Hi, we've got a serious enquiry from a rental firm. They want a six-axis robot arm on a pedestal, with a gripper for cartons, that they can put at the end of a packing line for a season and then move on. Every hall has a new crew, so it will be knocked, run dusty and driven into its limits. If it runs away at the end of its base swing, nothing expensive may break. We'd build about 300 a year.

The cartons are 375 to 405 mm wide and 300 mm tall, up to 16 kg, and the wrist must be rated for 25 kg with the gripper. Their tops are often taped, torn or dusty. It stacks from a pallet deck 150 mm off the floor to a load height of 1.4 m, with the carton's centre up to 1.25 m from the axis the arm turns on, and with no dead angle all round. The three big axes should manage at least 100°/s, and it should come back to a spot within 1 mm. It must keep hold of the carton in an emergency stop (reckon 3 g) and if the air fails. The tool flange is ISO 9409-1-50-4-M6, because they'll fit other tools too. Halls have 6 bar air. The drives sit in our separate 400 V cabinet. The arm should be IP54.

Their van's tail lift takes 500 kg, and the feet must stand within an 800 mm square. I'd like to make it for about €18,000 without the cabinet. We have the usual machine builder's shop, with lathes, machining centres, sheet metal, welding and paint. Outside we can get castings of all kinds, forgings, mouldings, extrusions, gears and printed parts.

---

**What the carton does to the arm**

I start at the carton, because it loads everything behind it. If the gripper weighs 9 kg, 16 kg is left for the carton and the 25 kg is used up. The gripper stack puts the carton's centre 348 mm from the wrist centre: 120 mm to the flange, 20 of adapter, 12 of plate and 196 beyond it. Held level, 16 kg × 9.81 × 0.348 m is 55 N m, or 164 N m at 3 g. Gripper and wrist add about 50.

Stacking is done with the tool pointing down. The carton's underside is then 498 mm below the wrist, so the wrist works between 648 and 1,598 mm above the floor. I choose a lower arm of 735 mm and a forearm of 740 mm, set 140 mm above the elbow. The shoulder sits 160 mm ahead of axis 1 and 470 mm above the base.

With the gripper on, axis 5 bends down only 100°, so the forearm can rise only 10° while the tool points down. Standing on the floor, the wrist would then top out at 470 + 735 + 266 = 1,471 mm and miss the top layer. On a pedestal of 380 mm it reaches 1,420 mm out at that layer, and over 1,600 mm at the bottom one.

**Gripping a torn carton**

Vacuum cups are lighter, but they need a clean, closed top, and these cartons don't have one. So I clamp the sides. Each jaw has its own air cylinder with 40 mm of stroke. The 63 mm cylinder runs to its stop and sets the datum; the 50 mm one clamps against it. At 6 bar the smaller pulls 0.6 × π/4 × (50² − 20²) = 990 N, the larger 1,682 N, so 692 N stays on the datum stop.

With the datum jaw home, the pads can close on anything from 370 to 410 mm. Four rubber pads sit in the jaws' outer corners, because the carton's centre lies 108 mm beyond them and the carton twists. I estimate slip at 905 N with friction of 0.7, against 471 N for the carton at 3 g. A pilot-operated check block keeps the air in if the supply fails.

**Joints**

One arcminute of play at the shoulder is already 0.5 mm at the outstretched carton, 1.83 m away. Ordinary planetary gearboxes with several arcminutes lose there. I use cycloidal reducers on axes 1 to 3 and strain-wave units on 4 to 6, each with its own main bearing.

At the shoulder, 16 kg at 1.83 m is 287 N m and the gripper about 146. With the links' own weight I estimate 1,051 N m. A 9.6 N m motor through 156:1 at 80% gives about 1,200. At 100°/s it turns at 2,600 rpm, under its rated 2,984 (3 kW at 9.6 N m). By estimate, axis 3 needs 396 of 600 N m and axis 4 needs 68 of 101.

The lower arm stands on one side, with motor 2 opposite it on the axis. A fork round the shoulder would be stiffer sideways, but it needs a second bearing in line and shuts the cables in.

The wrist motors could sit at the elbow and drive through nested shafts. Those would fill the hollow axis 4, which I need for cables. So motors 5 and 6 lie across the forearm and drive by toothed belts. Axis 6 goes on through a pair of mitre gears. Axis 5 gets a size 25 unit, in a wrist of 110 mm diameter. It is good for 217 N m in starts and stops, and the level carton at 3 g asks 214.

**All the way round, and then a wall**

"No dead angle" means ±180°. A dog meeting a fixed stop can't give that, because both have width. So a dog under the turret pushes a slider, which moves 25 mm either way before it meets a urethane buffer, one degree past the end.

A runaway with the arm stretched brings an estimated 920 J. Rubber alone would need too much room, so a steel tube stands behind each buffer and folds. At 27 kN over 34 mm it takes 918 J, and buffer and friction take the rest. If the drive has cut out, a cheap tube is then replaced and the castings stay.

**Iron, aluminium and the price**

At 300 a year, dies for castings this large don't pay. Welded links would warp and need covers for the cables. Sand castings give hollow links with ribs, bosses and cable rooms. They ask for 1.2° of draft, a parting at the widest section and 2 to 3 mm of stock on machined faces.

Base, reducer cup, turret and lower arm are ductile iron, for stiffness. The lower arm has 7 mm walls and is about 190 mm wide; the shoulder's 3,500 N m peak bends its shaft with roughly 22 MPa. From the elbow outward everything cast is A356, because each kilogram there loads the shoulder.

The pedestal is welded from 120 × 6 square tube and 15 and 20 mm plate, with its top ground after welding. Wrist shafts are turned from 42CrMo4. Brackets and motor plates are laser-cut steel. Gripper plate, carriers and jaws are 6061, hollowed to hold the 9 kg.

For the price I keep the variety low: three identical 400 W motors, two identical 2 kW ones, and one side cover that fits both cheeks.

**Cables that turn with it**

An outside hose pack would be torn off in the first hall. The main harness, 26 mm thick in the base, makes a loose turn on the base floor and rises through axis 1 in an acetal lining of 46 mm bore. It has 940 mm free for the swing. It is exposed from the turret's back to the shoulder hub and again at the elbow, where the joints need slack; between them it climbs inside the lower arm. The forearm loom passes axis 4 with 560 mm free. Two 3 mm hoses and four sensor wires coil round a reel on axis 5 and reach the gripper through a closed conduit and a rotary feed-through.

**Building and mending**

The base goes on the pedestal, followed by stop, cup with reducer, turret, lower arm and elbow. Forearm and wrist are built on the bench and go in as one unit. Harnesses follow, then gripper and covers. Belts are tensioned at slotted motor plates under the covers. Two belts are awkward to change: on axis 5 the gripper's lines must be parted and the reel taken off first, and on axis 4 the forearm loom, which runs through the belt, must be unplugged and unclipped.

**Check against the brief**

- Cartons: met, 370 to 410 mm. 25 kg: not shown, with nothing spare on the mass. The gripper must be weighed, and lightened if it is over 9 kg.
- Stacking reach of 1.25 m: met, 1,420 mm at the worse layer. At 1.25 m a top-layer carton can be lifted only about 140 mm above its place, so that layer must be filled from the far side.
- All round: met, ±180°.
- 100°/s: met on axes 1 to 3, at 2,450, 2,600 and 2,017 rpm of the motors' rated 2,984.
- Return within 1 mm: to be tested.
- Hold at 3 g: the grip holds on paper, to be tested. Axis 4's bearing misses: about 270 N m of tilt at rest becomes 810, against a running limit of 580. Even 2 g would take 540. Axis 4 needs a reducer whose bearing takes at least 810 N m, with its static rating confirmed for emergency stops. It will be wider, so the elbow's nose and the forearm's root must be enlarged for it, and the extra weight must go into the shoulder's sum.
- Air failure: to be tested.
- Runaway: missed, and to be tested once the stop is changed. The sum for the stop holds only if the drive has cut out by then; pushing on at its 2,200 N m peak, it would add about 400 J, more than the stop can take. The crush tubes must be longer, sized for a drive that pushes through the whole fold. The stop block grows with them, the lowered arm must still clear it, and the dog, which swings in an arc, must still reach the slider at the end of the fold.
- Knocks and other limits: open. Axis 2's buffers and axis 3's stop pins still lack a sum for a hit at full speed. Axes 4 and 5 have no hard stops in the model and need them, or an overrun can tear their cables. The exposed cable loops need a knock test.
- Tool flange: met. Threads, dowel hole, recess and the 63 mm rim are to size. With a socket round its end, the 10 mm conduit would stand 3.5 mm proud of the face and keep out every tool without a hollow centre. So it ends 0.5 mm below the floor of the recess, and the feed-through's long stem plugs into its bore. The rim is 6 mm high. Cap heads on the flange's own eight screws would stand 1 mm out of it and stop a tool's collar, and sunk below its foot they would leave only 2 mm of flange. So these screws have button heads, which lie below the foot with 3.6 mm of steel under them. Their seats notch the rim, and leave nearly three quarters of its round to centre a tool.
- 400 V and 6 bar: met, with 400 V motors, and valve, cylinders and feed-through rated for 7 bar.
- IP54: to be tested. Joints have gaskets, sealant or lip seals. The valve's plugs aren't sealed, and would fail under a hood with open corners and an exhaust slot. So the hood's corners are welded shut, its rim is set in sealant on the box floor, and the exhaust leaves through a sintered silencer in its rear wall.
- 500 kg: met on paper. I budget 421 kg, and adding up the pieces brings it nearer 440. The 60 kg left must cover the changes above and whatever it rolls on, so both must be weighed.
- 800 mm square: met, the feet span 700 mm.
- Moving on: not settled. It runs only bolted down, by sixteen 22 mm holes in the feet. The anchors must be worked out, and the buyer asked whether each hall's floor may be drilled.
- €18,000: not costed; quotes are needed. Sand castings, shared motors and the common cover serve it.

Two more points stay open. Axis 5 has almost no reserve at 3 g, 214 of 217 N m by estimate, whether the carton is level or stopped fore and aft with the tool down. It needs a larger reducer, unless the maker's limit for emergency stops covers the weighed gripper. And the jaws and their screw heads need up to 58 mm beside a carton to open fully, so stacks can't be packed tight in that direction; the buyer must say whether that suits the pallets.

The model that follows doesn't yet have the changes to crush tubes and axis 4's reducer, or stops on axes 4 and 5, and can't be released without them.

design.py (build123d, millimetres) builds the pieces and their assembly, and ends with product, the parts list, where each made piece names the folder of its shop programs. Its other words: bodies: what moves as one, the first standing still; joins: how the copies of a body hold; joints: a tree, each at 0 in the pose drawn; stops: copies that meet at the end of a range; couples: gears, screws, belts and cables; followers: pushed along until they touch; order: each copy with the way it comes from, and how far; show: about six seconds of the product at work; stands: false if it is held, hung or bolted down; mounted: what a wall, door or bench holds; pushed: stays until it is moved on; yearly: how many are made in a year; spec: the ratings, loads, sizes and flows of such a product; drives: what moves each axis; tools: tool points with their payload; unit: two parts of one bought reducer or screw; harnesses: wires and cables with their ends, holds and runs, cut to length. Part 1 of 5:

FILE: design.py
"""Six-axis palletising arm, 25 kg, on a welded pedestal, with a pneumatic carton clamp."""
from collections import namedtuple
from functools import cache
from math import acos, asin, atan2, copysign, cos, degrees, hypot, log, pi, radians, sin, sqrt, tan

from build123d import *


# Axes. The arm looks along +y; base and turret count their heights from the base face.
PEDESTAL_H, PEDESTAL_Y = 380, -45
SHOULDER_Y, SHOULDER_Z = 160, 470
LOWER_ARM, ELBOW_RISE, FOREARM, FLANGE_Y = 735, 140, 740, 120
RANGES = {1: (-180, 180), 2: (-155, 95), 3: (-75, 140), 4: (-180, 180), 5: (-120, 120), 6: (-360, 360)}

# Castings and fits
STOCK, DRAFT, BLEND = 3, 1.2, 8
SLOPE = tan(radians(DRAFT))
PLAY, TIGHT, SLIDING = 0.04, 0.012, 0.01  # comes off each pilot; each bearing has one ring tight, and the other sliding in its seat
GASKET_T, SQUEEZED = 1, 0.8  # flat gaskets, free and fitted

# Pedestal
TOP, FOOT, PLATE_T = 600, 240, 20
TOP_T = PLATE_T - 0.5  # ground flat after welding
LEG, LEG_WALL, LEG_R, LEG_PITCH = 120, 6, 8, 460
GUSSET_W, GUSSET_H, GUSSET_T = 58, 105, 15
ANCHOR_D, ANCHOR_PITCH = 22, 180

# Base and connector housing
SOLE, SOLE_T, SOLE_RELIEF = 450, 30, 3
CONE_D, COLLAR_D, COLLAR_Z, BASE_H = 444, 340, 160, 185
FLOOR_D, FLOOR_T = 436, 6
HOUSING_W, HOUSING_Z0, HOUSING_Z1, HOUSING_R, HOUSING_WALL = 304, 15, 170, 45, 16
TUNNEL_Y, PANEL_Y, PANEL_T = -228, -317, 4
TUNNEL_PADS = [Rot(0, 0, angle) * Pos(0, -200, HOUSING_Z1 + 1) for angle in (-12, 12)]
BASE_EARTHS, HOUSING_EARTH, HOUSING_EARTH_Y = [(x, 143) for x in (-52, -22, 8)], (62, 140), -268
PANEL_EARTHS, USER_EARTH = [(-86, 126), (124, 121)], (30, -20)

# Axis 1
CUP_D, CUP_TOP = 336, 210
CUP_PILOT, CUP_BORE, CUP_BOTTOM, CUP_FLOOR = 283, 262, 132, 150
GEAR_MODULE, PINION_TEETH, GEAR_TEETH, GEAR_Z, GEAR_W = 2, 22, 88, 231, 16
MOTOR1_X, MOTOR1_Z = -GEAR_MODULE * (PINION_TEETH + GEAR_TEETH) / 2, 285
TUBE_D, TUBE_BORE, TUBE_TOP = 62, 54, 272
# A dog under the turret pushes a slider on the base ahead of it, which meets a buffer one degree beyond each end of axis 1
DOG_ANGLE, DOG_W, DOG_Z0, DOG_Z1 = 212, 20, 225, 245
STOP_BLOCK, STOP_R, STOP_Z, STOP_PAD = (60, 248, 60), 171, 150, 100
STOP1 = Rot(0, 0, DOG_ANGLE - 180) * Pos(STOP_R, 0, STOP_Z)

# Turret and axis 2
SKIRT_D, DISC_D, TURRET_Z, DISC_Z = 310, 300, 212, 267
LUG_X, LUG_Y, LUG_Z = 178, 92, 262
HEAD_D, BAND_D, HEAD_X0, HEAD_X1, BAND_X = 272, 260, -20, 27, 78
COLUMN = [(256, -49, 56, -77, 130), (355, -36, 49, -75, 236), (478, -19, 40, -15, 250), (553, -19, 26, 54, 230)]  # z, x0, x1, y0, y1
MOTOR2_X = -40
REDUCER2_X, ARM2_X = 50, 116
BUFFER_D, BUFFER_L, BUFFER_X, BUFFER_R, OVERRUN = 40, 40, 72, 151, 2  # the buffers of axis 2 are met two degrees beyond its range
ZERO_W, ZERO_DEPTH = 6, 4  # one gauge blade drops into both slots of an axis at its zero

# Lower arm: z, inner face x and half width, flank from x to x and half width
ARM_ROWS = [(0, 164, 108, 178, 223, 123), (130, 173, 94, 187, 244, 114), (250, 177, 77, 196, 257, 103),
            (400, 178, 67, 200, 260, 95), (600, 174, 66, 191, 244, 91), (LOWER_ARM - 12, 163, 73, 178, 219, 90)]
ARM_PARTING, ARM_WALL, ARM_BACK, ARM_BEVEL = 205, 7, 14, 20
ARM_WINDOW_D, ARM_WINDOWS = 62, [(0, 236), (0, 483)]
HUB2_D, HUB2_X, HUB3_D, HUB3_X = 232, 86, 146, 127
TOOLING_Z, TOOLING_Y, TOOLING_L, TOOLING_W, TOOLING_T = 500, 93.3, 26, 24, 12  # a lug on each flank holds the casting down, and is milled off
ARM_CLIP_X, ARM_CLIPS, ARM_EARTH = 246, [(20, z) for _, z in ARM_WINDOWS], (-22, ARM_WINDOWS[0][1])

# Elbow, about axis 3
BARREL_D, BARREL_X0, REDUCER3_X = 192, -26, 83
MOTOR3_X, ARM3_X = 20, 130
STOP3_X, STOP3_R, STOP3_ANGLES = 134, 114, (106, 2)  # two pins meet the arm's lug, a little beyond each end of axis 3
SEAM_Y, SEAM_Z, SEAM_LEAN = -34, 137, 30
SEAM_HALF = [(0, 118), (55, 115), (108, 105), (132, 27), (129, -4), (120, -33), (77, -88), (0, -117)]
SHOULDERS_HALF = [(0, 87), (48, 86), (95, 82), (101, 20), (99, -8), (92, -35), (56, -78), (0, -92)]
SHOULDERS_Y, NOSE_D, NOSE_TIP_D, NOSE_Y = 112, 166, 157, 215
DOME_H, DOME_D, DOME_DROP, DOME_CROWN, DOME_WALL = 84, 168, 11, 17, 5
FLUTES = (0, 4, 3, 6, 2, 0)  # how far the ridges of the dome's flanks stand out
REDUCER4_Y, BULKHEAD_Y = 165, 150
MOTOR4_Y, MOTOR4_AT = 70, (-57.5, 164)

# Forearm and wrist, about the wrist centre
ROOT_Y, ROOT_D, NECK_D, NECK_BAND_D, NECK_Y = -522, 144, 108, 114, -402
FORK_X, FORK_R, FORK_REAR, FORK_CREST, FORK_CREST_Y = 97, 57, -320, 66, -135
GAP_X0, GAP_X1, GAP_Y = -66, 54, -105
COVER_H, COVER_BEVEL, COVER_T, RIM = 18, 12, 3.5, 11
WEB5_X, WEB6_X, MOTOR5_Y, MOTOR6_Y = 64, -80, -152.5, -240
WRIST_D, WRIST_X0, WRIST_X1, SNOUT_D, SNOUT_Y = 110, -60, 20, 96, 88
WAIST_D, WAIST_X = 104, -14
REDUCER6_Y = 72
BOX, BOX_H, BOX_Y, BOX_Z, BOX_T = 150, 120, -245, 70, 1.5

# Servo motors: flange, pilot, bolt circle, screw, flange thickness, shaft, its length, its shoulder, key, body, encoder cap, whole length
Motor = namedtuple("Motor", "side pilot pcd screw flange shaft reach shoulder key body cap length")
LARGE = Motor(130, 110, 145, 8, 14, 24, 55, 8, 8, 182, 68, 228)
MEDIUM = Motor(100, 95, 115, 8, 12, 19, 45, 5, 6, 150, 70, 188)
SMALL = Motor(60, 50, 70, 4, 6, 14, 25, 10, 5, 100, 54, 125)

# Belts, HTD 5M, and mitre gears
BELT_PITCH, BELT_W, BELT_T, SMALL_TEETH, LARGE_TEETH = 5, 10, 1.8, 24, 32
GROOVE_R, GROOVE_DEPTH, GROOVE_FLARE, GROOVE_TIP = 1.6, 2.2, 7, 0.5
PULLEY_Z, PULLEY_W, MOTOR_PLATE_T = 12, 14, 4
MITRE_MODULE, MITRE_TEETH, MITRE_BACK, SHAFT_D, SHAFT_BORE = 2, 20, 36, 17, 11
SPIRAL, SHIM_T = 35, 0.5
Key = namedtuple("Key", "side length sunk")  # DIN 6885 A
SHAFT_KEY, PULLEY_KEY = Key(3, 10, 1.8), Key(5, 12, 3)

# Gripper
ADAPTER_D, ADAPTER_T = 100, 20
GRIP_W, GRIP_H, GRIP_T = 480, 315, 12
BAR_W, BAR_T = 33, 12
GUIDE_Z, GUIDE_X, GUIDE_L, GUIDE_H = 92, 182, 110, 28
JAW_H, JAW_W, JAW_T, CARRIER_W, CARRIER_X = 230, 90, 10, 58, 201
STROKE, AIR_BAR = 40, 6
# The left jaw has the larger cylinder: it runs to its stop and is the datum, against which the right jaw clamps cartons of 375 to 405.
Ram = namedtuple("Ram", "bore rod thick wide sunk")
RAMS, RAM_L = {"Datum": Ram(63, 20, 50, 124, 5), "Clamp": Ram(50, 20, 40, 104, 4)}, 74 + STROKE
WINDOWS = [(177, 123, 82, 26), (177, 45, 82, 54), (82, 107, 60, 59), (82, 37, 60, 36), (0, 122, 62, 30), (0, 72, 62, 33)]  # x, z, width, height


# ---------------------------------------------------------------- places and machined features

WAYS = {"+X": (1, 0, 0), "-X": (-1, 0, 0), "+Y": (0, 1, 0), "-Y": (0, -1, 0), "+Z": (0, 0, 1), "-Z": (0, 0, -1)}
ACROSS = {"+X": "+Y", "-X": "-Y", "+Y": "-X", "-Y": "+X", "+Z": "+X", "-Z": "+X"}
PITCH = {3: 0.5, 4: 0.7, 5: 0.8, 6: 1, 8: 1.25, 10: 1.5, 12: 1.75, 16: 2}
CLEAR = {3: 3.4, 4: 4.5, 5: 5.5, 6: 6.6, 8: 9, 10: 11, 12: 13.5, 16: 18}
MIDDLE = [(0, 0)]
UP = (Align.CENTER, Align.CENTER, Align.MIN)
CUT = Mode.SUBTRACT
Cut = namedtuple("Cut", "kind name places size depth core lead pitch hole", defaults=(0, 0, 0, 0))


def on(way, level, points=MIDDLE, frame=Location()):
    """Places on the face that looks along way at that level; points are the other two coordinates."""
    k = "XYZ".index(way[1])
    return [frame * Plane((*p[:k], level, *p[k:]), WAYS[ACROSS[way]], WAYS[way]).location for p in points]


def at(way, level, a=0, b=0):
    return on(way, level, [(a, b)])[0]


def ring(d, count, start=0.0, centre=(0, 0)):
    """Points evenly spaced on a circle."""
    turns = [radians(start + 360 * k / count) for k in range(count)]
    return [(centre[0] + d / 2 * cos(t), centre[1] + d / 2 * sin(t)) for t in turns]


def corners(a, b, centre=(0, 0)):
    return [(centre[0] + i * a, centre[1] + j * b) for i in (-1, 1) for j in (-1, 1)]


def faced(name, places, size, stock=STOCK + 2):
    """A flat that is open all round; size is a diameter or (length, width)."""
    return Cut("face", name, places, size, stock)


def bored(name, places, d, depth, core=0, lead=0):
    """A flat-bottomed round seat; core is open already, lead is the chamfer of a fit."""
    return Cut("bore", name, places, d, depth, core, lead)


def fine_bored(name, places, d, depth):
    """A through bore that a boring head finishes."""
    return Cut("line", name, places, d, depth)


def spigot(name, places, d, depth, stock):
    """A round pilot that is left standing in stock of that diameter."""
    return Cut("spigot", name, places, d, depth, stock)


def recessed(name, places, d, depth, core):
    """A round room behind a wall, which a disc cutter reaches through an opening of the core's diameter."""
    return Cut("recess", name, places, d, depth, core)


def grooved(name, teeth, z, way="+Z"):
    """The teeth of an HTD 5M pulley whose face lies at z."""
    return Cut("groove", name, [at(way, z) * Rot(0, 0, 360 * k / teeth) for k in range(teeth)], pulley_d(teeth), PULLEY_W)


def pulley_d(teeth):
    return round(teeth * BELT_PITCH / pi - 1.14, 2)


def groove_flank(d):
    """One side of the groove on +x: where its root arc ends, where its flank ends, and where its tip arc leaves the rim."""
    up, out = (Vector(1, 0).rotate(Axis.Z, GROOVE_FLARE + quarter) for quarter in (0, 90))
    root = Vector(d / 2 - GROOVE_DEPTH + GROOVE_R, 0) + out * GROOVE_R
    beside = root + out * GROOVE_TIP
    flank = up * (sqrt((d / 2 + 0.02 - GROOVE_TIP) ** 2 - beside.dot(out) ** 2) - beside.dot(up))
    return root, root + flank, beside + flank + (beside + flank).normalized() * GROOVE_TIP


def key_place(key, d, z):
    """The floor of a key's seat, on the +x side of a shaft."""
    return at("+X", d / 2 - key.sunk, 0, z) * Rot(0, 0, 90)


def key_seat(key, d, *levels):
    return pocket("key seat", [key_place(key, d, z) * Pos(0, 0, key.sunk + 0.2) for z in levels], key.length, key.side, key.side / 2, key.sunk + 0.2)


def zero_slot(place, length, name="zero slot"):
    return pocket(name, [place * Pos(0, 0, 1)], length, ZERO_W, ZERO_W / 2, ZERO_DEPTH + 1)


def pocket(name, places, length, width, radius, depth):
    return Cut("pocket", name, places, (length, width, radius), depth)


def skimmed(name, places, length, width, radius, depth):
    """A wall that the side of the cutter takes the skin off; the rest of that pocket is air."""
    return Cut("pocket", name, places, (length, width, radius), depth, core=width)


def drilled(name, places, d, depth):
    return Cut("drill", name, places, d, depth)


def reamed(name, places, d, depth, spare=1.5):
    return Cut("ream", name, places, d, depth, hole=depth + spare)


def tapped(name, places, d, depth, pitch=0):
    pitch = pitch or PITCH[d]
    return Cut("tap", name, places, d, depth, pitch=pitch, hole=depth + 2.5 * pitch)


def outline(points, plane=Plane.XY):
    """A sketch through corners (a, b) or (a, b, radius)."""
    area = sum(p[0] * q[1] - p[1] * q[0] for p, q in zip(points, [*points[1:], points[0]]))
    with BuildSketch(plane) as shape:
        Polygon(*[p[:2] for p in points][:: 1 if area > 0 else -1], align=None)
        for a, b, radius in (p for p in points if len(p) > 2):
            fillet(shape.vertices().sort_by_distance((a, b))[0], radius)
    return shape.sketch


def both_sides(half):
    """Corners of an outline from those of its right half."""
    return [*half, *((-p[0], *p[1:]) for p in half[::-1] if p[0])]


def rounded(plane, length, width, radius, centre=(0, 0)):
    with BuildSketch(plane) as shape:
        with Locations(centre):
            RectangleRounded(length, width, radius)
    return shape.sketch


def spin(points, place=Location(), mode=Mode.ADD):
    """Revolves corners (radius, z) about the Z of place, in the part that is being built."""
    revolve(place * outline(points, Plane.XZ), Axis.Z.located(place), mode=mode)


def disc(d, z0, z1, places=(Location(),), mode=Mode.ADD):
    with Locations(*places), Locations((0, 0, z0)):
        Cylinder(d / 2, z1 - z0, align=UP, mode=mode)


def block(x0, x1, y0, y1, z0, z1, mode=Mode.ADD):
    with Locations((x0, y0, z0)):
        Box(x1 - x0, y1 - y0, z1 - z0, align=Align.MIN, mode=mode)


def hexagon(flats, z0, z1, mode=Mode.ADD):
    extrude(outline(ring(flats / cos(pi / 6), 6), Plane.XY.offset(z0)), z1 - z0, mode=mode)


# From z = start: (diameter, up to z) for each step; leads: (radial, axial) sizes of the tapers that stand in for the chamfer at an edge (diameter, z).
Turned = namedtuple("Turned", "start outside inside leads", defaults=({},))


def stepped(piece, way, edge=0.5):
    """Corners along the outside (way 1) or the bore (way -1) of a turned piece, with every edge chamfered."""
    points, start, steps = [], piece.start, piece.outside if way > 0 else piece.inside
    for k, (d, end) in enumerate(steps):
        r = d / 2
        rises, falls = (not 0 <= j < len(steps) or way * (d - steps[j][0]) > 2 * edge for j in (k - 1, k + 1))
        first, last = (piece.leads.get((d, z), (edge, edge)) for z in (start, end))
        points += [(r - way * first[0], start), (r, start + first[1])] if rises else [(r, start)]
        points += [(r, end - last[1]), (r - way * last[0], end)] if falls else [(r, end)]
        start = end
    return points


def turn(piece):
    spin(stepped(piece, 1) + stepped(piece, -1)[::-1])


def room(cut):
    """What one feature takes away, with its mouth on z = 0."""
    if cut.kind in ("face", "pocket"):
        with BuildPart() as taken:
            with BuildSketch():
                if not isinstance(cut.size, tuple):
                    Circle(cut.size / 2)
                elif cut.kind == "face":
                    Rectangle(*cut.size)
                elif cut.size[1] > 2 * cut.size[2]:
                    RectangleRounded(*cut.size)
                else:
                    SlotOverall(*cut.size[:2])
            extrude(amount=cut.depth if cut.kind == "face" else -cut.depth)
        return taken.part
    r = cut.size / 2
    if cut.kind in ("spigot", "groove"):
        with BuildPart() as taken:
            with BuildSketch():
                if cut.kind == "groove":
                    root, flank, tip = groove_flank(cut.size)
                    with BuildLine():
                        mirror([Line(root, flank), RadiusArc(flank, tip, -GROOVE_TIP), Line(tip, (r + 1, 0))], Plane.XZ)
                        ThreePointArc(root, (r - GROOVE_DEPTH, 0), (root.X, -root.Y))
                    make_face()
                else:
                    Circle(cut.core / 2)
                    Circle(r, mode=CUT)
            extrude(amount=-cut.depth)
        return taken.part
    points = [(0, 0), *([(r + cut.lead, 0), (r, -cut.lead)] if cut.lead else [(r, 0)]), (r, -cut.depth)]
    if cut.hole:
        r -= cut.pitch / 2 or 0.1
        points += [(r, -cut.depth), (r, -cut.hole)]
    point = r * tan(radians(20)) if cut.kind != "bore" and r <= 12.5 else 0
    with BuildPart() as taken:
        spin([*points, (0, points[-1][1] - point)])
    return taken.part


def machine(cuts):
    """Takes the features out of the part that is being built."""
    for holes in (False, True):
        rooms = [(room(cut), cut.places) for cut in cuts if (cut.kind in ("drill", "tap", "ream")) == holes]
        if rooms:
            add([place * taken for taken, places in rooms for place in places], mode=CUT)


def threads(cuts):
    return [thread(p, c.size, c.depth, pitch=c.pitch) for c in cuts if c.kind == "tap" for p in c.places]


def thread(place, d, depth, male=False, pitch=0):
    return {"male": male, "d": d, "pitch": pitch or PITCH[d], "from": place.position, "to": (place * Pos(0, 0, -depth)).position}


# ---------------------------------------------------------------- castings: skins and cores

TUNNEL = [(TUNNEL_Y - STOCK, 150), (-196, 150), (-120, 88)]  # y, half width


def arch(plane, inset=0, bottom=HOUSING_Z0, half=HOUSING_W / 2):
    """The section of the connector housing."""
    return outline(both_sides([(half - inset, bottom + inset, 5), (half - inset, HOUSING_Z1 - inset, HOUSING_R - inset)]), plane)


def earth_boss(screws, y0, y1):
    """Leaves a boss under the roof, in the core that is being built."""
    (x0, z), (x1, _) = screws[0], screws[-1]
    extrude(rounded(Plane.XZ.offset(-y1), x1 - x0 + 18, 30, 8, ((x0 + x1) / 2, z + 6)), y1 - y0, mode=CUT)


@cache
def base_skin():
    with BuildPart() as skin:
        extrude(rounded(Plane.XY.offset(-STOCK), SOLE, SOLE, 20), SOLE_T + STOCK, taper=DRAFT)
        spin([(0, 20), (CONE_D / 2 + 2, 20), (CONE_D / 2 + 1, SOLE_T - 2), (COLLAR_D / 2, COLLAR_Z), (COLLAR_D / 2 - 0.6, BASE_H + STOCK), (0, BASE_H + STOCK)])
        loft([outline(both_sides([(half + 1.8, -STOCK), (half - 1.8, HOUSING_Z1 - 3, HOUSING_R - 3)]), Plane.XZ.offset(-y)) for y, half in TUNNEL], ruled=True)
        fillet([edge for edge in skin.edges(Select.NEW) if edge.center().Z > SOLE_T + 1], BLEND)
        loft([rounded(Plane.XY.offset(SOLE_T - 2), 74, 30, 5, (186, -62)), rounded(Plane.XY.offset(140), 30, 22, 5, (163, -62))])  # buttress
        extrude(rounded(Plane(STOP1).offset(STOCK), STOP_BLOCK[0] + 30, STOP_PAD, 14, (STOP_BLOCK[0] / 2 - 15, 0)), SOLE_T - STOP_Z - 2 * STOCK, taper=-DRAFT)
        for place in TUNNEL_PADS:
            extrude(rounded(Plane(place), 40, 18, 8), -7, taper=-8)
    return skin.part


@cache
def base_core():
    with BuildPart() as core:
        bore = CUP_PILOT / 2 - STOCK
        spin([(0, -33), (200, -33), (203, -STOCK), (203, 52, 20), (161, 157, 10), (bore, 166), (bore, BASE_H + STOCK), (bore - 3, BASE_H + 33), (0, BASE_H + 33)])
        loft([arch(Plane.XZ.offset(2 - y), HOUSING_WALL, HOUSING_Z0 + 2, half) for y, half in TUNNEL], ruled=True)
        earth_boss(BASE_EARTHS, TUNNEL_Y - 6, TUNNEL_Y + 18)
    return core.part


@cache
def cup_skin():
    with BuildPart() as skin:
        pilot = CUP_PILOT / 2 + 2
        spin([(0, CUP_BOTTOM - STOCK), (pilot - 4, CUP_BOTTOM - STOCK, 6), (pilot - 3, 168), (pilot, 172), (pilot + 0.3, BASE_H - STOCK), (CUP_D / 2 - 0.7, BASE_H - STOCK),
              (CUP_D / 2, CUP_TOP), (0, CUP_TOP)])
    return skin.part


@cache
def cup_core():
    with BuildPart() as core:
        spin([(0, 105), (26, 105), (28, CUP_BOTTOM - STOCK), (28, CUP_FLOOR + STOCK), (CUP_BORE / 2 - 1, CUP_FLOOR + STOCK, 6), (CUP_BORE / 2, CUP_TOP),
              (CUP_BORE / 2 - 3, CUP_TOP + 30), (0, CUP_TOP + 30)])
    return core.part


@cache
def housing_skin():
    with BuildPart() as skin:
        loft([arch(Plane.XZ.offset(-TUNNEL_Y - 2), -1), arch(Plane.XZ.offset(-PANEL_Y + 2), 1)])
    return skin.part


@cache
def housing_core():
    with BuildPart() as core:
        rows = [(-TUNNEL_Y - 27, 2), (-TUNNEL_Y - 2, 0), (-PANEL_Y + 2, 0), (-PANEL_Y + 27, 2)]
        loft([arch(Plane.XZ.offset(y), HOUSING_WALL + inset) for y, inset in rows], ruled=True)
        earth_boss([HOUSING_EARTH], HOUSING_EARTH_Y - 2, TUNNEL_Y - 2)
    return core.part


AXIS2 = at("+X", 0, SHOULDER_Y, SHOULDER_Z)
BACK_LEAN = 26
BACK = Pos(8, -38, 425) * Rot(-BACK_LEAN, 0, 0)  # the turret's sloping back, where the harness leaves
BACK_HOLE = 56
LUG2_W, LUG2_X, LUG2_Z, LUG3_X, LUG3_Z = 42, 62, 146, 140, LOWER_ARM - 118  # the lower arm's lugs
BUFFER_SEAT = LUG2_W / 2 - 2 + BUFFER_L - BUFFER_X * SLOPE
STOPS2 = [(AXIS2 * Rot(0, 0, end + side * OVERRUN) * Pos(-side * BUFFER_SEAT, BUFFER_R), side) for end, side in zip(RANGES[2], (-1, 1))]


def column_section(z, x0, x1, y0, y1, r=5):
    return outline([(x0, y0 - x0 * SLOPE, r), (0, y0), (x1, y0 + x1 * SLOPE, r), (x1, y1 - 2 * x1 * SLOPE, r), (0, y1), (x0, y1 + 2 * x0 * SLOPE, r)], Plane.XY.offset(z))


def column_foot(z, flare):
    """A section of the blend from the column's back and flanks into the disc."""
    share = (z - COLUMN[0][0]) / (COLUMN[1][0] - COLUMN[0][0])
    _, x0, x1, y0, _ = (low + (high - low) * share for low, high in zip(*COLUMN[:2]))
    return column_section(z, x0 - flare, x1 + flare, y0 - flare, COLUMN[0][4] - 4, 5 + flare)


@cache
def turret_skin():
    with BuildPart() as skin:
        spin([(0, TURRET_Z - STOCK), (SKIRT_D / 2 - 3, TURRET_Z - STOCK), (SKIRT_D / 2 - 3, 222), (SKIRT_D / 2, 225), (SKIRT_D / 2, 241), (DISC_D / 2, 248),
              (DISC_D / 2, DISC_Z - 4), (DISC_D / 2 - 8, DISC_Z + 6), (0, DISC_Z + 6)])
        extrude(outline(both_sides([(0, DISC_Z + 2), (200, DISC_Z + 2 - 200 * SLOPE), (200, 300)]), Plane.XZ), 200, both=True, mode=CUT)
        for y in (-LUG_Y, LUG_Y):
            extrude(rounded(Plane.YZ, 51, 27, 6, (y, LUG_Z - 8)), LUG_X, both=True, taper=DRAFT)
        extrude(rounded(Plane.YZ.offset(-100), 36, 30, 3, (-LUG_Y - 2, DOG_Z0 + 14)), -70, taper=DRAFT)  # the dog of axis 1
        extrude(rounded(Plane.YZ, 112, 52, 8, (0, MOTOR1_Z - 20)), MOTOR1_X - 54, taper=DRAFT)
        loft([column_section(*row) for row in COLUMN], ruled=True)
        loft([column_foot(DISC_Z + rise, flare) for rise, flare in ((-2, 1.5 * BLEND), (3, BLEND / 2), (7, BLEND / 5), (16, -1))], ruled=True)
        head, band = HEAD_D / 2, BAND_D / 2
        spin([(0, HEAD_X0), (head - 0.5, HEAD_X0, 5), (head, 0), (head - 0.6, HEAD_X1, 2), (band + 1, HEAD_X1 + 3, 2), (band - 0.2, BAND_X, 2), (0, BAND_X)], AXIS2)
        extrude(rounded(Plane.YZ, 140, 140, 8, (SHOULDER_Y, SHOULDER_Z)), MOTOR2_X - STOCK, taper=DRAFT)
        for reach in (HEAD_X0 - 8, 48):  # pad for the zero mark and the grease plug
            extrude(rounded(Plane.YZ, 44, 34, 4, (SHOULDER_Y, SHOULDER_Z + head - 11)), reach, taper=DRAFT)
        extrude(rounded(Plane.YZ, 22, 48, 4, (SHOULDER_Y - 116, SHOULDER_Z)), HEAD_X0 - 8, taper=DRAFT)
        for place, side in STOPS2:
            extrude(outline([(0, 22, 3), (-side * 20, 22, 8), (-side * 38, -74, 3), (0, -40, 3)], Plane(place)), BUFFER_X + BUFFER_D / 2, taper=DRAFT)
    return skin.part


@cache
def turret_core():
    with BuildPart() as core:
        rows = [(278, -36, 44, -66, 135), (355, -27, 40, -65, 220), (470, -12, 32, -7, 230)]
        loft([rounded(Plane.XY.offset(z), x1 - x0, y1 - y0, 8, ((x0 + x1) / 2, (y0 + y1) / 2)) for z, x0, x1, y0, y1 in rows], ruled=True)
        disc(244, -60, 60, [AXIS2], CUT)
        disc(BACK_HOLE, -40, 20, on("-Y", 0, frame=BACK))
        spin([(0, TURRET_Z - 8), (97, TURRET_Z - 8), (97, 250, 3), (30, 250), (30, 290), (0, 290)])
        spin([(0, -68), (21, -68), (23, MOTOR2_X - STOCK), (23, -18), (58, -18, 5), (66, -2, 5), (98, -2, 5), (98, REDUCER2_X + STOCK), (117, REDUCER2_X + STOCK), (117, BAND_X), (114, BAND_X + 30), (0, BAND_X + 30)], AXIS2)
    return core.part


def arm_section(row, wall=0, half=False):
    """Eight-sided, and widest at the parting."""
    z, inner, inner_w, x0, x1, w = row
    side = [(inner + wall, inner_w - wall / 2), (x0 + wall / 2, w - wall - (ARM_PARTING - x0) * SLOPE), (ARM_PARTING + wall / 2, w - wall),
            (x1 - wall / 2, w - wall - (x1 - ARM_PARTING) * SLOPE), (x1 + ARM_BACK - wall, w - ARM_BEVEL - wall / 2)]
    rest = [(side[-1][0], 0), (side[0][0], 0)] if half else [(x, -y) for x, y in side[::-1]]
    return outline(side + rest, Plane.XY.offset(z))


def egg(x, z, r, stretch):
    """A circle about a hub, drawn out toward the shaft."""
    points = [Vector(x, a, z + b + stretch * (b / r) ** 2 * (b * stretch > 0)) for a, b in ring(2 * r, 24, -75)]
    return Face(Wire([Edge.make_spline(points, periodic=True, parameters=list(range(25)))]))


def arm_body(wall):
    """The shaft with its round ends, and the blends into both hubs."""
    with BuildPart() as body:
        loft([arm_section(row, wall) for row in ARM_ROWS])
        for row, way in ((ARM_ROWS[0], -1), (ARM_ROWS[-1], 1)):
            revolve(arm_section(row, wall, half=True), Axis((0, 0, row[0]), (way, 0, 0)), 180)
        for z, x, r, stretch in ((0, 134, HUB2_D / 2 + 1.3, 58), (LOWER_ARM, 146, HUB3_D / 2 + 1.3, -40)):
            loft([egg(x, z, r - 1.3 * wall, 0), egg(183 + wall, z, r + 2 - 1.3 * wall, stretch)])
    return body.part


AXIS3 = at("+X", 0, 0, LOWER_ARM)
HUB_OPENINGS = {"Shoulder": (0, 82), "Elbow": (LOWER_ARM, 56)}  # z and radius; for the bolts and the harness


@cache
def arm_skin():
    with BuildPart() as skin:
        add(arm_body(0))
        spin([(0, HUB2_X), (HUB2_D / 2, HUB2_X, 2), (HUB2_D / 2 + 1, 134), (0, 134)], at("+X", 0))
        spin([(0, HUB3_X), (HUB3_D / 2, HUB3_X, 2), (HUB3_D / 2 + 1, 146), (0, 146)], AXIS3)
        extrude(rounded(Plane.YZ.offset(178), LUG2_W, 27, 6, (0, LUG2_Z)), LUG2_X - 178, taper=DRAFT)
        extrude(rounded(Plane.YZ.offset(176), 30, 36, 5, (0, 124)), HUB2_X + 4 - 176, taper=DRAFT)
        extrude(rounded(Plane.YZ.offset(176), 22, 32, 4, (0, LUG3_Z)), LUG3_X - 176, taper=DRAFT)
        extrude(rounded(Plane.YZ.offset(ARM_PARTING), 2 * (TOOLING_Y + TOOLING_L), TOOLING_W, 6, (0, TOOLING_Z)), TOOLING_T / 2, both=True, taper=3)
    return skin.part


@cache
def arm_core():
    with BuildPart() as core:
        add(arm_body(ARM_WALL))
        disc(20, 0, 30, on("+X", ARM_CLIP_X, ARM_CLIPS), CUT)
        disc(14, -2, 30, [at("+X", ARM_CLIP_X, *ARM_EARTH)], CUT)
        for place in on("+X", 0, ARM_WINDOWS):
            spin([(0, 150), (ARM_WINDOW_D / 2 - 1, 150), (ARM_WINDOW_D / 2 + 0.6, 195), (0, 195)], place)
        for z, r in HUB_OPENINGS.values():
            spin([(0, 208), (r + 1, 208), (r - 2, 285), (0, 285)], at("+X", 0, 0, z))
        spin([(0, HUB2_X - 20), (103, HUB2_X - 20), (105, HUB2_X), (104.4, ARM2_X - 6, 2), (24, ARM2_X - 6), (22, ARM2_X + 6, 2), (0, ARM2_X + 6)], at("+X", 0))
        spin([(0, HUB3_X - 20), (18, HUB3_X - 20), (20, HUB3_X), (18, ARM3_X + 6, 2), (0, ARM3_X + 6)], AXIS3)
    return core.part


SEAM = Pos(0, SEAM_Y, SEAM_Z) * Rot(90 - SEAM_LEAN, 0, 0)  # its z leaves the elbow, backward and up
AXIS4 = at("+Y", 0, 0, ELBOW_RISE)


def shield(half, plane, inset=0, flank=()):
    """Crown, flank, cheek and chin of the elbow, from the eight points of its right half."""
    wide, high = max(p[0] for p in half), (half[0][1] - half[-1][1]) / 2
    right = [Vector(x * (1 - inset / wide), y * (1 - inset / high)) for x, y in half]
    bulge = 1 / cos(radians(right[2].get_angle(right[3]) / 2)) if abs(wide - high) < 1 else 1.01
    side = [right[2] + (right[3] - right[2]) * (k / (len(flank) - 1)) + Vector(out, 0) for k, out in enumerate(flank)]
    runs = [right[:3], side or [right[2], (right[2] + right[3]) / 2 * bulge, right[3]], right[3:6], right[5:]]
    edges = []
    for run in runs + [[Vector(-v.X, v.Y) for v in run[::-1]] for run in runs[::-1]]:
        edges += [Edge.make_three_point_arc(*run)] if len(run) == 3 else [Edge.make_line(a, b) for a, b in zip(run, run[1:])]
    return Face(Wire(edges)).transform_shape(plane.reverse_transform)


def round_half(d, drop=0):
    return [(d / 2 * sin(radians(a)), d / 2 * cos(radians(a)) - drop) for a in (0, 22, 45, 84, 106, 128, 154, 180)]


def across_nose(y):
    return Plane(at("-Y", y, 0, ELBOW_RISE))


GLAND_IN_X, GLAND_IN, GLAND_OUT_X, GLAND_OUT = 124, (34, 180), -116, (58, 122)
CHIN_SCREW, DOME_SEAT = (73, -83.5), 12
DOME_SCREWS = both_sides([(0, 109), (97.5, 96), (122.5, 24), CHIN_SCREW])
BRACKET3_X, BRACKET3 = -92, (146, ELBOW_RISE)
ELBOW_PAD, NUB_Z = (80, 245), -104
STOPS3 = [ring(2 * STOP3_R, 1, angle)[0] for angle in STOP3_ANGLES]
STOP3_POST = (STOP3_R, 19)


@cache
def elbow_skin():
    with BuildPart() as skin:
        loft([shield(SEAM_HALF, Plane(SEAM).offset(2)), shield(SHOULDERS_HALF, across_nose(SHOULDERS_Y)), shield(round_half(NOSE_D), across_nose(134)),
              shield(round_half(NOSE_D), across_nose(173)), shield(round_half(NOSE_TIP_D), across_nose(NOSE_Y + 2))], ruled=True)
        r = BARREL_D / 2
        spin([(0, BARREL_X0), (r + 0.2, BARREL_X0, 5), (r + 0.8, 0), (r - 1, REDUCER3_X - 2), (r - 6, REDUCER3_X + STOCK), (0, REDUCER3_X + STOCK)], at("+X", 0))
        spin([(0, 80), (27, 80), (25, GLAND_IN_X + 2), (0, GLAND_IN_X + 2)], at("+X", 0, *GLAND_IN))
        spin([(0, 80), (29, 80), (27, 2 - GLAND_OUT_X, 2), (0, 2 - GLAND_OUT_X)], at("-X", 0, *GLAND_OUT))
        extrude(rounded(Plane.YZ.offset(-60), 26, 60, 6, BRACKET3), BRACKET3_X + 58, taper=DRAFT)
        extrude(rounded(Plane(SEAM * at("+X", 0)), 15, 23, 4, (CHIN_SCREW[1], -10)), CHIN_SCREW[0] + 6, both=True, taper=DRAFT)
        extrude(rounded(Plane.YZ, 17, 28, 3, (ELBOW_PAD[0], ELBOW_PAD[1] - 11.5)), 27, both=True, taper=DRAFT)  # pad for the levelling gauge
        extrude(rounded(Plane.YZ, 20, 24, 3, (0, NUB_Z + 2)), REDUCER3_X, taper=DRAFT)  # rib for the zero slot
        spin([(0, 0), (19, 0), (16, STOP3_X + 2), (0, STOP3_X + 2)], at("+X", 0, *STOPS3[0]))
        extrude(rounded(Plane.YZ, 36, 66, 16, STOP3_POST), STOP3_X + 2, taper=DRAFT)
        extrude(rounded(Plane.YZ, 50, 80, 5, (BARREL_D / 2 - 5, STOP3_POST[1] + 8)), REDUCER3_X - 3, taper=DRAFT)
    return skin.part


MOTOR4_SCREWS = [(MOTOR4_AT[0] + x, MOTOR4_AT[1] + z) for x, z in ((-8, -39), (15, 38))]
LOOM_POSTS = [(80, 123), (64, 123)]


@cache
def elbow_core():
    with BuildPart() as core:
        loft([shield(SEAM_HALF, Plane(SEAM).offset(8), 16), shield(SHOULDERS_HALF, across_nose(SHOULDERS_Y - 2), 8),
              shield(round_half(140), across_nose(132)), shield(round_half(136), across_nose(BULKHEAD_Y - 2))], ruled=True)
        spin([(0, -140), (84, -140), (80, 10), (82, 40), (93, 58), (101, 72), (101, 140), (0, 140)], at("+X", 0), CUT)
        disc(18, MOTOR4_Y + MOTOR_PLATE_T - 2, 150, on("+Y", 0, MOTOR4_SCREWS + LOOM_POSTS), CUT)
        disc(30, STOP3_X - 34, STOP3_X, on("+X", 0, STOPS3[:1]), CUT)
        disc(14, -20, 12, on("+Z", 0, DOME_SCREWS, SEAM), CUT)
        spin([(0, 140), (37, 140), (37, REDUCER4_Y + STOCK), (57, REDUCER4_Y + STOCK), (57, 193), (70, 193), (70, NOSE_Y + 8), (0, NOSE_Y + 8)], AXIS4)
        spin([(0, -135), (77, -135), (73, MOTOR3_X - STOCK), (19, MOTOR3_X - STOCK), (19, 42), (72, 42, 4), (72, REDUCER3_X + STOCK), (70, 115), (0, 115)], at("+X", 0))
    return core.part


def dome_sections(seam_inset, wall, flutes):
    top = round_half(DOME_D, DOME_DROP)
    waist = [(0.56 * a[0] + 0.47 * b[0], 0.56 * a[1] + 0.47 * b[1]) for a, b in zip(SEAM_HALF, top)]
    return [shield(half, Plane.XY.offset(z), inset, flutes) for half, z, inset in ((SEAM_HALF, -2, seam_inset), (waist, DOME_H / 2, wall), (top, DOME_H - wall / 2, wall))]


def dome_cap(r, z, crown):
    with BuildSketch(Plane.XZ.offset(DOME_DROP)) as cap:
        with BuildLine():
            RadiusArc((0, z + crown), (r, z), (r * r + crown * crown) / (2 * crown))
            Polyline((r, z), (r, z - 5), (0, z - 5), (0, z + crown))
        make_face()
    revolve(cap.sketch, Axis((0, -DOME_DROP, 0), (0, 0, 1)))


@cache
def dome_skin():
    with BuildPart() as skin:
        loft(dome_sections(0, 0, FLUTES))
        dome_cap(DOME_D / 2 - 4, DOME_H - 0.5, DOME_CROWN)
    return skin.part


@cache
def dome_core():
    with BuildPart() as core:
        sections = dome_sections(16, DOME_WALL + 1, (0, 0))
        loft(sections)
        dome_cap(DOME_D / 2 - 10, DOME_H - 3.5, DOME_CROWN - 2)
        loft([sections[0], shield(SEAM_HALF, Plane.XY.offset(-32), 20, (0, 0))])
    return core.part


def fork_outline(x, inset=0):
    """The forearm and its covers, seen from the side."""
    r, crest = FORK_R - inset, FORK_CREST - inset
    with BuildSketch(Plane.YZ.offset(x)) as shape:
        with BuildLine():
            for y, way in ((0, 1), (FORK_REAR, -1)):
                lean = (FORK_CREST - FORK_R) / abs(y - FORK_CREST_Y)
                a, b = y + way * r * sin(lean), r * cos(lean)
                ThreePointArc((a, b), (y + way * r, 0), (a, -b))
                for side in (1, -1):
                    Line((a, side * b), (FORK_CREST_Y, side * crest))
        make_face()
    return shape.sketch


def oval(y, half_w, half_h, full):
    """A section of the neck; full is 2 for an ellipse, and more as it gets squarer."""
    turns = [k * pi / 12 for k in range(24)]
    unit = [(copysign(abs(cos(t)) ** (2 / full), cos(t)), copysign(abs(sin(t)) ** (2 / full), sin(t))) for t in turns]
    with BuildSketch(Plane.XZ.offset(-y)) as shape:
        with BuildLine():
            Spline(*[(round(half_w * a, 2), round((half_h - (half_w - half_h) * abs(a) * 0.06) * b, 2)) for a, b in unit], periodic=True)
        make_face()
    return shape.sketch


FLARE = [(NECK_Y, 56, 56, 2), (-382, 61, 56, 2.3), (-362, 72, 56, 2.9), (-342, 85, 56, 3.6), (-318, 93, 56, 4)]  # y, half width, half height, fullness
BOX_PADS, FOREARM_PAD, WRIST_PAD = (BOX_Y - 50, BOX_Y + 50), (-466, 64), (68, 50)
CLIP_POST_X, CLIP_POST, HOSE_CLIP_AT = -11, (-338, -18), [(-245, 22), (-92, 27)]


@cache
def forearm_skin():
    with BuildPart() as skin:
        for way in (1, -1):
            loft([fork_outline(0, -FORK_X * SLOPE), fork_outline(way * (FORK_X + 2), 2 * SLOPE)])
        spin([(0, ROOT_Y - 2), (ROOT_D / 2, ROOT_Y - 2), (ROOT_D / 2, ROOT_Y + 15), (65, ROOT_Y + 23, 6), (NECK_D / 2, NECK_Y - 20),
              (NECK_BAND_D / 2, NECK_Y - 15), (NECK_BAND_D / 2, NECK_Y - 1), (NECK_D / 2, NECK_Y + 6), (0, NECK_Y + 6)], at("+Y", 0))
        loft([oval(*row) for row in FLARE])
        extrude(rounded(Plane.YZ, 58, 24, 5, (FOREARM_PAD[0], FOREARM_PAD[1] - 9.5)), 27, both=True, taper=DRAFT)  # pad for the levelling gauge
        for way in (1, -1):  # ribs of the neck
            for z in (-38, 38):
                loft([rounded(Plane.YZ.offset(way * 20), 92, 10, 3, (-462, z)), rounded(Plane.YZ.offset(way * 44), 84, 9, 3, (-466, z)),
                      rounded(Plane.YZ.offset(way * 57), 12, 8, 3, (-502, z))], ruled=True)
        for y in BOX_PADS:
            extrude(rounded(Plane.YZ, 40, 22, 4, (y, BOX_Z - 7)), 70, both=True, taper=DRAFT)
    return skin.part


@cache
def forearm_core():
    with BuildPart() as core:
        extrude(fork_outline(-70, 6), GAP_X1 + 70, dir=(1, 0, 0))
        block(-100, 100, GAP_Y - 8, 100, -100, 100, CUT)
        loft([oval(y - 0.5, min(w - 8, 56), h - 8, full) for y, w, h, full in FLARE])
        spin([(0, ROOT_Y - 8), (38, ROOT_Y - 8), (38, ROOT_Y + 16), (55, ROOT_Y + 26, 6), (46, NECK_Y - 20), (46, NECK_Y + 6), (0, NECK_Y + 6)], at("+Y", 0))
        for floor, way, motor in ((WEB5_X + 2, 1, MOTOR5_Y), (WEB6_X - 2, -1, MOTOR6_Y)):
            loft([fork_outline(floor, RIM + 0.7), fork_outline(way * (FORK_X + 2), RIM), fork_outline(way * (FORK_X + 22), RIM + 2)], ruled=True)
            extrude(rounded(Plane.YZ, 67, 77, 6, (motor, 5)), floor + way * 5)
            extrude(rounded(Plane.YZ, 56, 70, 20, (-326, 0)), floor + way * 5)
        extrude(rounded(Plane.XY.offset(-90), GAP_X1 - GAP_X0 - 2, 190, 10, ((GAP_X0 + GAP_X1) / 2 - 1, GAP_Y + 95)), 180)
        extrude(rounded(Plane.YZ.offset(CLIP_POST_X + 2), 18, 60, 8, (CLIP_POST[0], CLIP_POST[1] - 21)), -14, mode=CUT)
    return core.part


PROBE_PORTS = [(FORK_CREST_Y, -35), (FORK_CREST_Y, 35)]


@cache
def cover_skin():
    with BuildPart() as skin:
        loft([fork_outline(-2, -0.1), fork_outline(3, 0.1), fork_outline(COVER_H, COVER_BEVEL)], ruled=True)
    return skin.part


@cache
def cover_core():
    with BuildPart() as core:
        loft([fork_outline(-22, RIM + 2), fork_outline(-2, RIM), fork_outline(COVER_H - COVER_T, RIM + 3)], ruled=True)
        disc(12, COVER_H - 8, COVER_H, on("+X", 0, PROBE_PORTS), CUT)
    return core.part


@cache
def wrist_skin():
    with BuildPart() as skin:
        r = WRIST_D / 2
        spin([(0, WRIST_X0 - 2), (r - 9, WRIST_X0 - 2), (r - 7, WRIST_X0 + 6), (WAIST_D / 2, WRIST_X0 + 10), (WAIST_D / 2, WAIST_X), (r, WAIST_X + 8),
              (r, WRIST_X1 + 2), (0, WRIST_X1 + 2)], at("+X", 0))
        spin([(0, 10), (20, 10), (SNOUT_D / 2, 44), (SNOUT_D / 2, SNOUT_Y + 2), (0, SNOUT_Y + 2)], at("+Y", 0))
        extrude(rounded(Plane.XY.offset(36), 30, 28, 4, (0, WRIST_PAD[0])), WRIST_PAD[1] + 2 - 36, taper=3)  # pad for the levelling gauge
    return skin.part


@cache
def wrist_core():
    with BuildPart() as core:
        spin([(0, WRIST_X0 - 8), (19, WRIST_X0 - 8), (19, -45), (44, -45, 6), (44, 5, 4), (35, 5), (35, WRIST_X1 + 2), (WRIST_D / 2, WRIST_X1 + 2), (WRIST_D / 2, 52), (0, 55)], at("+X", 0))
        block(-50, 4, MITRE_BACK - 3, 60, -50, 50, CUT)
        spin([(0, 20), (10, 20), (10, 60), (31, 65, 4), (33, SNOUT_Y + 8), (0, SNOUT_Y + 8)], at("+Y", 0))
    return core.part


# ---------------------------------------------------------------- pedestal

LEG_L, RAIL_L = PEDESTAL_H - PLATE_T - TOP_T, LEG_PITCH - LEG
BASE_BOLTS = corners(202, 172) + corners(172, 202)
BASE_DOWELS = [(-206, 206), (206, -206)]
TOP_CUTS = [tapped("base bolts", on("+Z", TOP_T, BASE_BOLTS, Pos(0, -PEDESTAL_Y)), 16, TOP_T + 5),
            reamed("dowels", on("+Z", TOP_T, BASE_DOWELS, Pos(0, -PEDESTAL_Y)), 8, 12, 0.5)]


def make_pedestal_top():
    with BuildPart() as top:
        with BuildSketch() as plan:
            Rectangle(TOP, TOP)
            chamfer(plan.vertices(), 7)
        extrude(amount=TOP_T)
        machine(TOP_CUTS)
    return top.part


def make_foot_plate():
    with BuildPart() as foot:
        with BuildSketch() as plan:
            Rectangle(FOOT, FOOT)
            chamfer(plan.vertices(), 7)
            with GridLocations(ANCHOR_PITCH, ANCHOR_PITCH, 2, 2):
                Circle(ANCHOR_D / 2, mode=CUT)
        extrude(amount=PLATE_T)
    return foot.part


TUBE_CUTS = [drilled("vent", on("+X", LEG / 2, [(0, 150)]), 4, LEG_WALL + 2)]


def square_tube(length):
    with BuildPart() as tube:
        with BuildSketch():
            RectangleRounded(LEG, LEG, LEG_R)
            RectangleRounded(LEG - 2 * LEG_WALL, LEG - 2 * LEG_WALL, LEG_R - LEG_WALL, mode=CUT)
        extrude(amount=length)
        machine(TUBE_CUTS)
    return tube.part


def make_leg():
    return square_tube(LEG_L)


def make_rail():
    return square_tube(RAIL_L)


def make_gusset():
    with BuildPart() as gusset:
        extrude(outline([(0, 0), (GUSSET_W, 0), (GUSSET_W, 4), (4, GUSSET_H), (0, GUSSET_H)]), GUSSET_T)
    return gusset.part


# ---------------------------------------------------------------- base and axis 1

EYE_Z, EYES = SOLE_T - 2, [(-205, -128), (205, -128), (-128, 205), (128, 205)]
FLOOR_SCREWS, CUP_SCREWS = ring(422, 8, 22.5), ring(312, 16)
HOUSING_SCREWS = corners(143, 39, (0, 79))
SITE_EARTH, STOP_SCREWS = (205, 205), [(47, y) for y in (-35, 0, 35)]
BASE_CUTS = [
    faced("sole", on("-Z", 0, [(0, -3)]), (SOLE + 4, SOLE + 10)),
    faced("relief across", on("-Z", SOLE_RELIEF), (SOLE + 4, 230), SOLE_RELIEF + 1),
    bored("floor seat", on("-Z", 0), FLOOR_D + 1, SOLE_RELIEF + FLOOR_T, core=390),
    tapped("floor screws", on("-Z", SOLE_RELIEF + FLOOR_T, FLOOR_SCREWS), 5, 12),
    faced("collar", on("+Z", BASE_H), COLLAR_D + 4),
    bored("cup seat", on("+Z", BASE_H), CUP_PILOT, 21, core=250, lead=1),
    tapped("cup screws", on("+Z", BASE_H, CUP_SCREWS), 10, 18),
    bored("eye and earth seats", on("+Z", EYE_Z + 3, [*EYES, SITE_EARTH]), 31, 3),
    pocket("stop seat", [STOP1 * Pos(STOP_BLOCK[0] / 2 + 5.5, 0, 10) * Rot(0, 0, 90)], STOP_PAD + 20, STOP_BLOCK[0] + 12, 9, 10),
    tapped("stop screws", on("+Z", 0, STOP_SCREWS, STOP1), 12, 26),
    bored("bolt seats", on("+Z", SOLE_T + 1, BASE_BOLTS), 26, 17),
    faced("tunnel", on("-Y", TUNNEL_Y, [(0, 83)]), (HOUSING_W + 6, 176), STOCK + 1),
    tapped("housing and earth screws", on("-Y", TUNNEL_Y, HOUSING_SCREWS + BASE_EARTHS), 5, 12)]
BASE_HOLDS = ring(298, 4, 11.25)  # hold the casting on the mill
BASE_HOLES = [reamed("dowels", on("+Z", SOLE_T, BASE_DOWELS), 8, SOLE_T + 5), drilled("holds", on("+Z", BASE_H + STOCK, BASE_HOLDS), 6.6, 32),
              drilled("bolts", on("+Z", SOLE_T, BASE_BOLTS), CLEAR[16], SOLE_T + 5)]

EYE_HOLES = [tapped("eyes", on("+Z", EYE_Z, EYES), 12, SOLE_T + 2), tapped("site earth", on("+Z", EYE_Z, [SITE_EARTH]), 5, 12),
             tapped("tunnel pads", [pad * Pos(x, 0) for pad in TUNNEL_PADS for x in (-11, 11)], 6, 9)]


def casting(skin, core, cuts):
    with BuildPart() as piece:
        add(skin)
        add(core, mode=CUT)
        machine(cuts)
    return piece.part


def make_base():
    return casting(base_skin(), base_core(), BASE_CUTS + BASE_HOLES + EYE_HOLES)


# The urethane takes a knock at jogging speed. Behind it a tube folds up by 34 at 27 kN, and is then renewed: with the slider's friction they take about 1100 J,
# and the stretched arm brings 920 J at full speed and load
HORN_W, SLIDER_L, SLIDER_X0, SLIDER_X1, SLIDER_H, TOE_H, SLIDER_FREE = 24, 70, 2, 37, 80, 15, 25
STOP_BUFFER_D, STOP_BUFFER_L, CRUSH_D, CRUSH_WALL, CRUSH_L, CRUSH_FOLDS, CRUSH_AT = 30, 10, 25, 1.5, 62, 45, (13, 44)
BAY_END, BAY_X, BED_T, SLOT_X = HORN_W / 2 + SLIDER_FREE + STOP_BUFFER_L + CRUSH_L, 30, 10, 16
SLIDER_SCREWS = [(SLOT_X, y) for y in (-22, 22)]  # their heads run in the slot of the bed, and keep the toe in its groove
CRUSH_SCREWS = [at(way, side * STOP_BLOCK[1] / 2, *CRUSH_AT) for way, side in (("-Y", -1), ("+Y", 1))]  # they slide out backward as the tubes fold
STOP_SEAT = STOP_BLOCK[2] - 13
TOE_GROOVE = pocket("toe groove", [at("-X", BAY_X, 0, BED_T + TOE_H / 2 + 0.2)], 2 * BAY_END - 4, TOE_H + 0.4, TOE_H / 2 + 0.2, SLIDER_X1 + 0.5 - BAY_X)
STOP_BEVEL = (16, 32)  # across and along, off both outer corners: the lowered arm sweeps past them
STOP_BEVELS = [Pos(STOP_BLOCK[0] - STOP_BEVEL[0] / 2, side * (STOP_BLOCK[1] - STOP_BEVEL[1]) / 2) * Rot(0, 0, side * degrees(atan2(*STOP_BEVEL)) - 90) for side in (1, -1)]
STOP_BLOCK_CUTS = [pocket("bay", [at("-X", 0, 0, BED_T + 32)], 2 * BAY_END, 64, 9, BAY_X),
                   *(pocket("bevel", [bevel * at(way, z, 0, 13) for way, z in (("+Z", STOP_BLOCK[2]), ("-Z", 0))], 62, 26, 11, STOP_BLOCK[2] / 2 + 0.5) for bevel in STOP_BEVELS),
                   pocket("slot", [at("-Z", 0, SLOT_X) * Rot(0, 0, 90)], 186, 10.6, 5.3, BED_T + 0.5), bored("screw seats", on("+Z", STOP_BLOCK[2], STOP_SCREWS), 20, 13)]
STOP_BLOCK_HOLES = [drilled("screws", on("+Z", STOP_SEAT, STOP_SCREWS), CLEAR[12], STOP_SEAT + 1), drilled("tube screws", CRUSH_SCREWS, CLEAR[8], 17)]
SLIDER_CUTS = [pocket("back", [at("+X", SLIDER_X1, 0, BED_T + TOE_H + 38)], SLIDER_L + 20, 76, 9, SLIDER_X1 + 0.2 - BAY_X),
               pocket("flanks", [place for way, x in (("+X", SLIDER_X1), ("-X", SLIDER_X0)) for place in on(way, x, both_sides([(HORN_W / 2 + 15, BED_T + TOE_H + 36)]))], 30, 72, 6.5, 18)]
SLIDER_HOLES = [tapped("guide screws", on("-Z", BED_T, SLIDER_SCREWS), 6, TOE_H + 2)]
CRUSH_BORE = drilled("bore", on("-Z", 0), CRUSH_D - 2 * CRUSH_WALL, CRUSH_FOLDS)
CRUSH_HOLES = [tapped("buffer and screw", on("+Z", CRUSH_L), 8, CRUSH_L - CRUSH_FOLDS), drilled("start of the first fold", [at("+X", CRUSH_D / 2, 0, 8)], 6, CRUSH_D + 1)]


def make_stop_block():
    with BuildPart() as stop:
        Box(*STOP_BLOCK, align=(Align.MIN, Align.CENTER, Align.MIN))
        machine([*STOP_BLOCK_CUTS, TOE_GROOVE, *STOP_BLOCK_HOLES])
    return stop.part


def make_stop_slider():
    with BuildPart() as slider:
        block(SLIDER_X0, SLIDER_X1, -SLIDER_L / 2, SLIDER_L / 2, BED_T, BED_T + SLIDER_H)
        machine(SLIDER_CUTS + SLIDER_HOLES)
    return slider.part


def make_crush_tube():
    with BuildPart() as tube:
        disc(CRUSH_D, 0, CRUSH_L)
        machine([CRUSH_BORE, *CRUSH_HOLES])
    return tube.part


FLOOR_POSTS = [(45, -58), (45, -74)]
FLOOR_CUTS = [tapped("loom bracket", on("+Z", FLOOR_T, FLOOR_POSTS), 6, FLOOR_T + 3)]


def make_base_floor():
    with BuildPart() as floor:
        disc(FLOOR_D, 0, FLOOR_T)
        disc(CLEAR[5], 0, FLOOR_T, on("+Z", 0, FLOOR_SCREWS), CUT)
        machine(FLOOR_CUTS)
    return floor.part


CARRIER_BOLTS, TUBE_SCREWS, CUP_DRAINS, SCALLOP_Z = ring(140, 9), ring(77, 4, 45), ring(224, 4, 45), CUP_TOP - 15
WIPER_D = 270
ZERO_PIN = ring(286, 1, 56.25)  # a gauge pin drops through the turret into the cup at the zero of axis 1
CUP_CUTS = [
    bored("carrier seat", on("+Z", CUP_FLOOR + STOCK), 170, STOCK, core=40, lead=0.5),
    bored("tube seat", on("+Z", CUP_FLOOR), TUBE_D + 0.2, CUP_FLOOR - CUP_BOTTOM + 1, core=40),
    bored("wiper seat", on("+Z", CUP_TOP), WIPER_D, 9, core=250, lead=0.5),
    bored("scallops", on("+Z", CUP_TOP + 1, CUP_SCREWS), 30, CUP_TOP + 1 - SCALLOP_Z),
    drilled("cup screws", on("+Z", SCALLOP_Z, CUP_SCREWS), CLEAR[10], 14),
    reamed("zero pin", on("+Z", CUP_TOP, ZERO_PIN), 8, 10),
    bored("bolt face", on("-Z", CUP_BOTTOM - STOCK), 172, STOCK, core=40),
    bored("O-ring seat", on("-Z", CUP_BOTTOM), TUBE_D + 4, 3.4, core=TUBE_D),
    spigot("pilot", on("-Z", 165), CUP_PILOT - 4 * PLAY, BASE_H - 165, CUP_D + 4),
    drilled("carrier bolts", on("-Z", CUP_BOTTOM, CARRIER_BOLTS), CLEAR[12], 20),
    tapped("tube screws", on("-Z", CUP_BOTTOM, TUBE_SCREWS), 5, 11)]
CUP_HOLES = [drilled("drains", on("+Z", CUP_FLOOR + STOCK, CUP_DRAINS), 6.6, 26)]


def make_reducer_cup():
    return casting(cup_skin(), cup_core(), CUP_CUTS + CUP_HOLES)


def turned(piece, cuts=()):
    with BuildPart() as part:
        turn(piece)
        machine(cuts)
    return part.part


CABLE_TUBE = Turned(CUP_BOTTOM - 6, [(90, CUP_BOTTOM), (TUBE_D, TUBE_TOP)], [(TUBE_BORE, TUBE_TOP)], {(TUBE_D, TUBE_TOP): (2, 7)})  # the seal's lead-in is DIN 3760
CABLE_TUBE_CUTS = [drilled("screws", on("-Z", CABLE_TUBE.start, TUBE_SCREWS), CLEAR[5], 7)]


def make_cable_tube():
    return turned(CABLE_TUBE, CABLE_TUBE_CUTS)


LINING_Z0, LINING_Z1, LINING_BORE = CUP_BOTTOM - 14, TUBE_TOP + 7, 46
TUBE_LINING = Turned(LINING_Z0, [(TUBE_BORE - 0.2, TUBE_TOP - 20), (TUBE_BORE + 0.1, TUBE_TOP), (TUBE_D - 4, LINING_Z1)], [(LINING_BORE, LINING_Z1)],
                     {(LINING_BORE, LINING_Z0): (2.5, 12), (LINING_BORE, LINING_Z1): (2.5, 12)})


def make_tube_lining():  # keeps the harness off the steel
    return turned(TUBE_LINING)


BACKLASH = 0.1


def tooth_gaps(teeth, z0, z1):
    """Cuts involute teeth, 20 degrees, with a tooth on +x."""
    pitch = GEAR_MODULE * teeth / 2
    base, root, tip = pitch * cos(radians(20)), pitch - 1.25 * GEAR_MODULE, pitch + GEAR_MODULE + 0.3

    def flank(r, side):
        slant = acos(min(base / r, 1))
        half = pi / 2 / teeth + BACKLASH / 2 / pitch - (tan(radians(20)) - radians(20)) + tan(slant) - slant
        return r * cos(half), side * r * sin(half)

    low, floor = max(base, root + 0.5), 0.5 + 7 / teeth
    with BuildSketch() as gap:
        with BuildLine():
            for side in (1, -1):
                ThreePointArc(flank(low, side), flank(pitch, side), flank(tip, side))
            Polyline(flank(low, 1), (root, floor), (root, -floor), flank(low, -1))
            Line(flank(tip, 1), flank(tip, -1))
        make_face()
    extrude([Pos(0, 0, z0) * Rot(0, 0, 360 * (k + 0.5) / teeth) * gap.face() for k in range(teeth)], z1 - z0, dir=(0, 0, 1), mode=CUT)


GEAR_TOP, GEAR_SCREWS = GEAR_Z + GEAR_W, ring(100, 6)
CENTRE_GEAR = Turned(GEAR_Z, [(GEAR_MODULE * (GEAR_TEETH + 2), GEAR_TOP), (85, GEAR_TOP + 2), (80 + TIGHT, GEAR_TOP + 11.5)], [(78, GEAR_Z + 4.5), (66, GEAR_TOP + 11.5)])
CENTRE_GEAR_CUTS = [bored("screw seats", on("+Z", GEAR_TOP, GEAR_SCREWS), 11, 7)]
CENTRE_GEAR_HOLES = [drilled("screws", on("+Z", GEAR_TOP, GEAR_SCREWS), CLEAR[6], GEAR_W + 1)]


def make_centre_gear():
    with BuildPart() as gear:
        turn(CENTRE_GEAR)
        machine(CENTRE_GEAR_CUTS + CENTRE_GEAR_HOLES)
        tooth_gaps(GEAR_TEETH, GEAR_Z, GEAR_TOP)
    return gear.part


def keyway_to(motor):
    """DIN 6885: from the axis to the floor of the hub's keyway."""
    return motor.shaft / 2 + {5: 2.3, 6: 2.8, 8: 3.3}[motor.key]


def keyway(motor, z0, z1):
    block(0, keyway_to(motor), -motor.key / 2, motor.key / 2, z0, z1, CUT)


PINION_Z, PINION_SEAT = GEAR_Z - 1 - MOTOR1_Z, -MEDIUM.reach - 1
PINION = Turned(PINION_Z, [(GEAR_MODULE * (PINION_TEETH + 2), PINION_Z + GEAR_W + 2), (34, -MEDIUM.shoulder)], [(26, PINION_SEAT), (MEDIUM.shaft, -MEDIUM.shoulder)])


def make_pinion():
    with BuildPart() as pinion:
        turn(PINION)
        keyway(MEDIUM, PINION_Z, 0)
        tooth_gaps(PINION_TEETH, PINION_Z, PINION_Z + GEAR_W + 2)
    return pinion.part
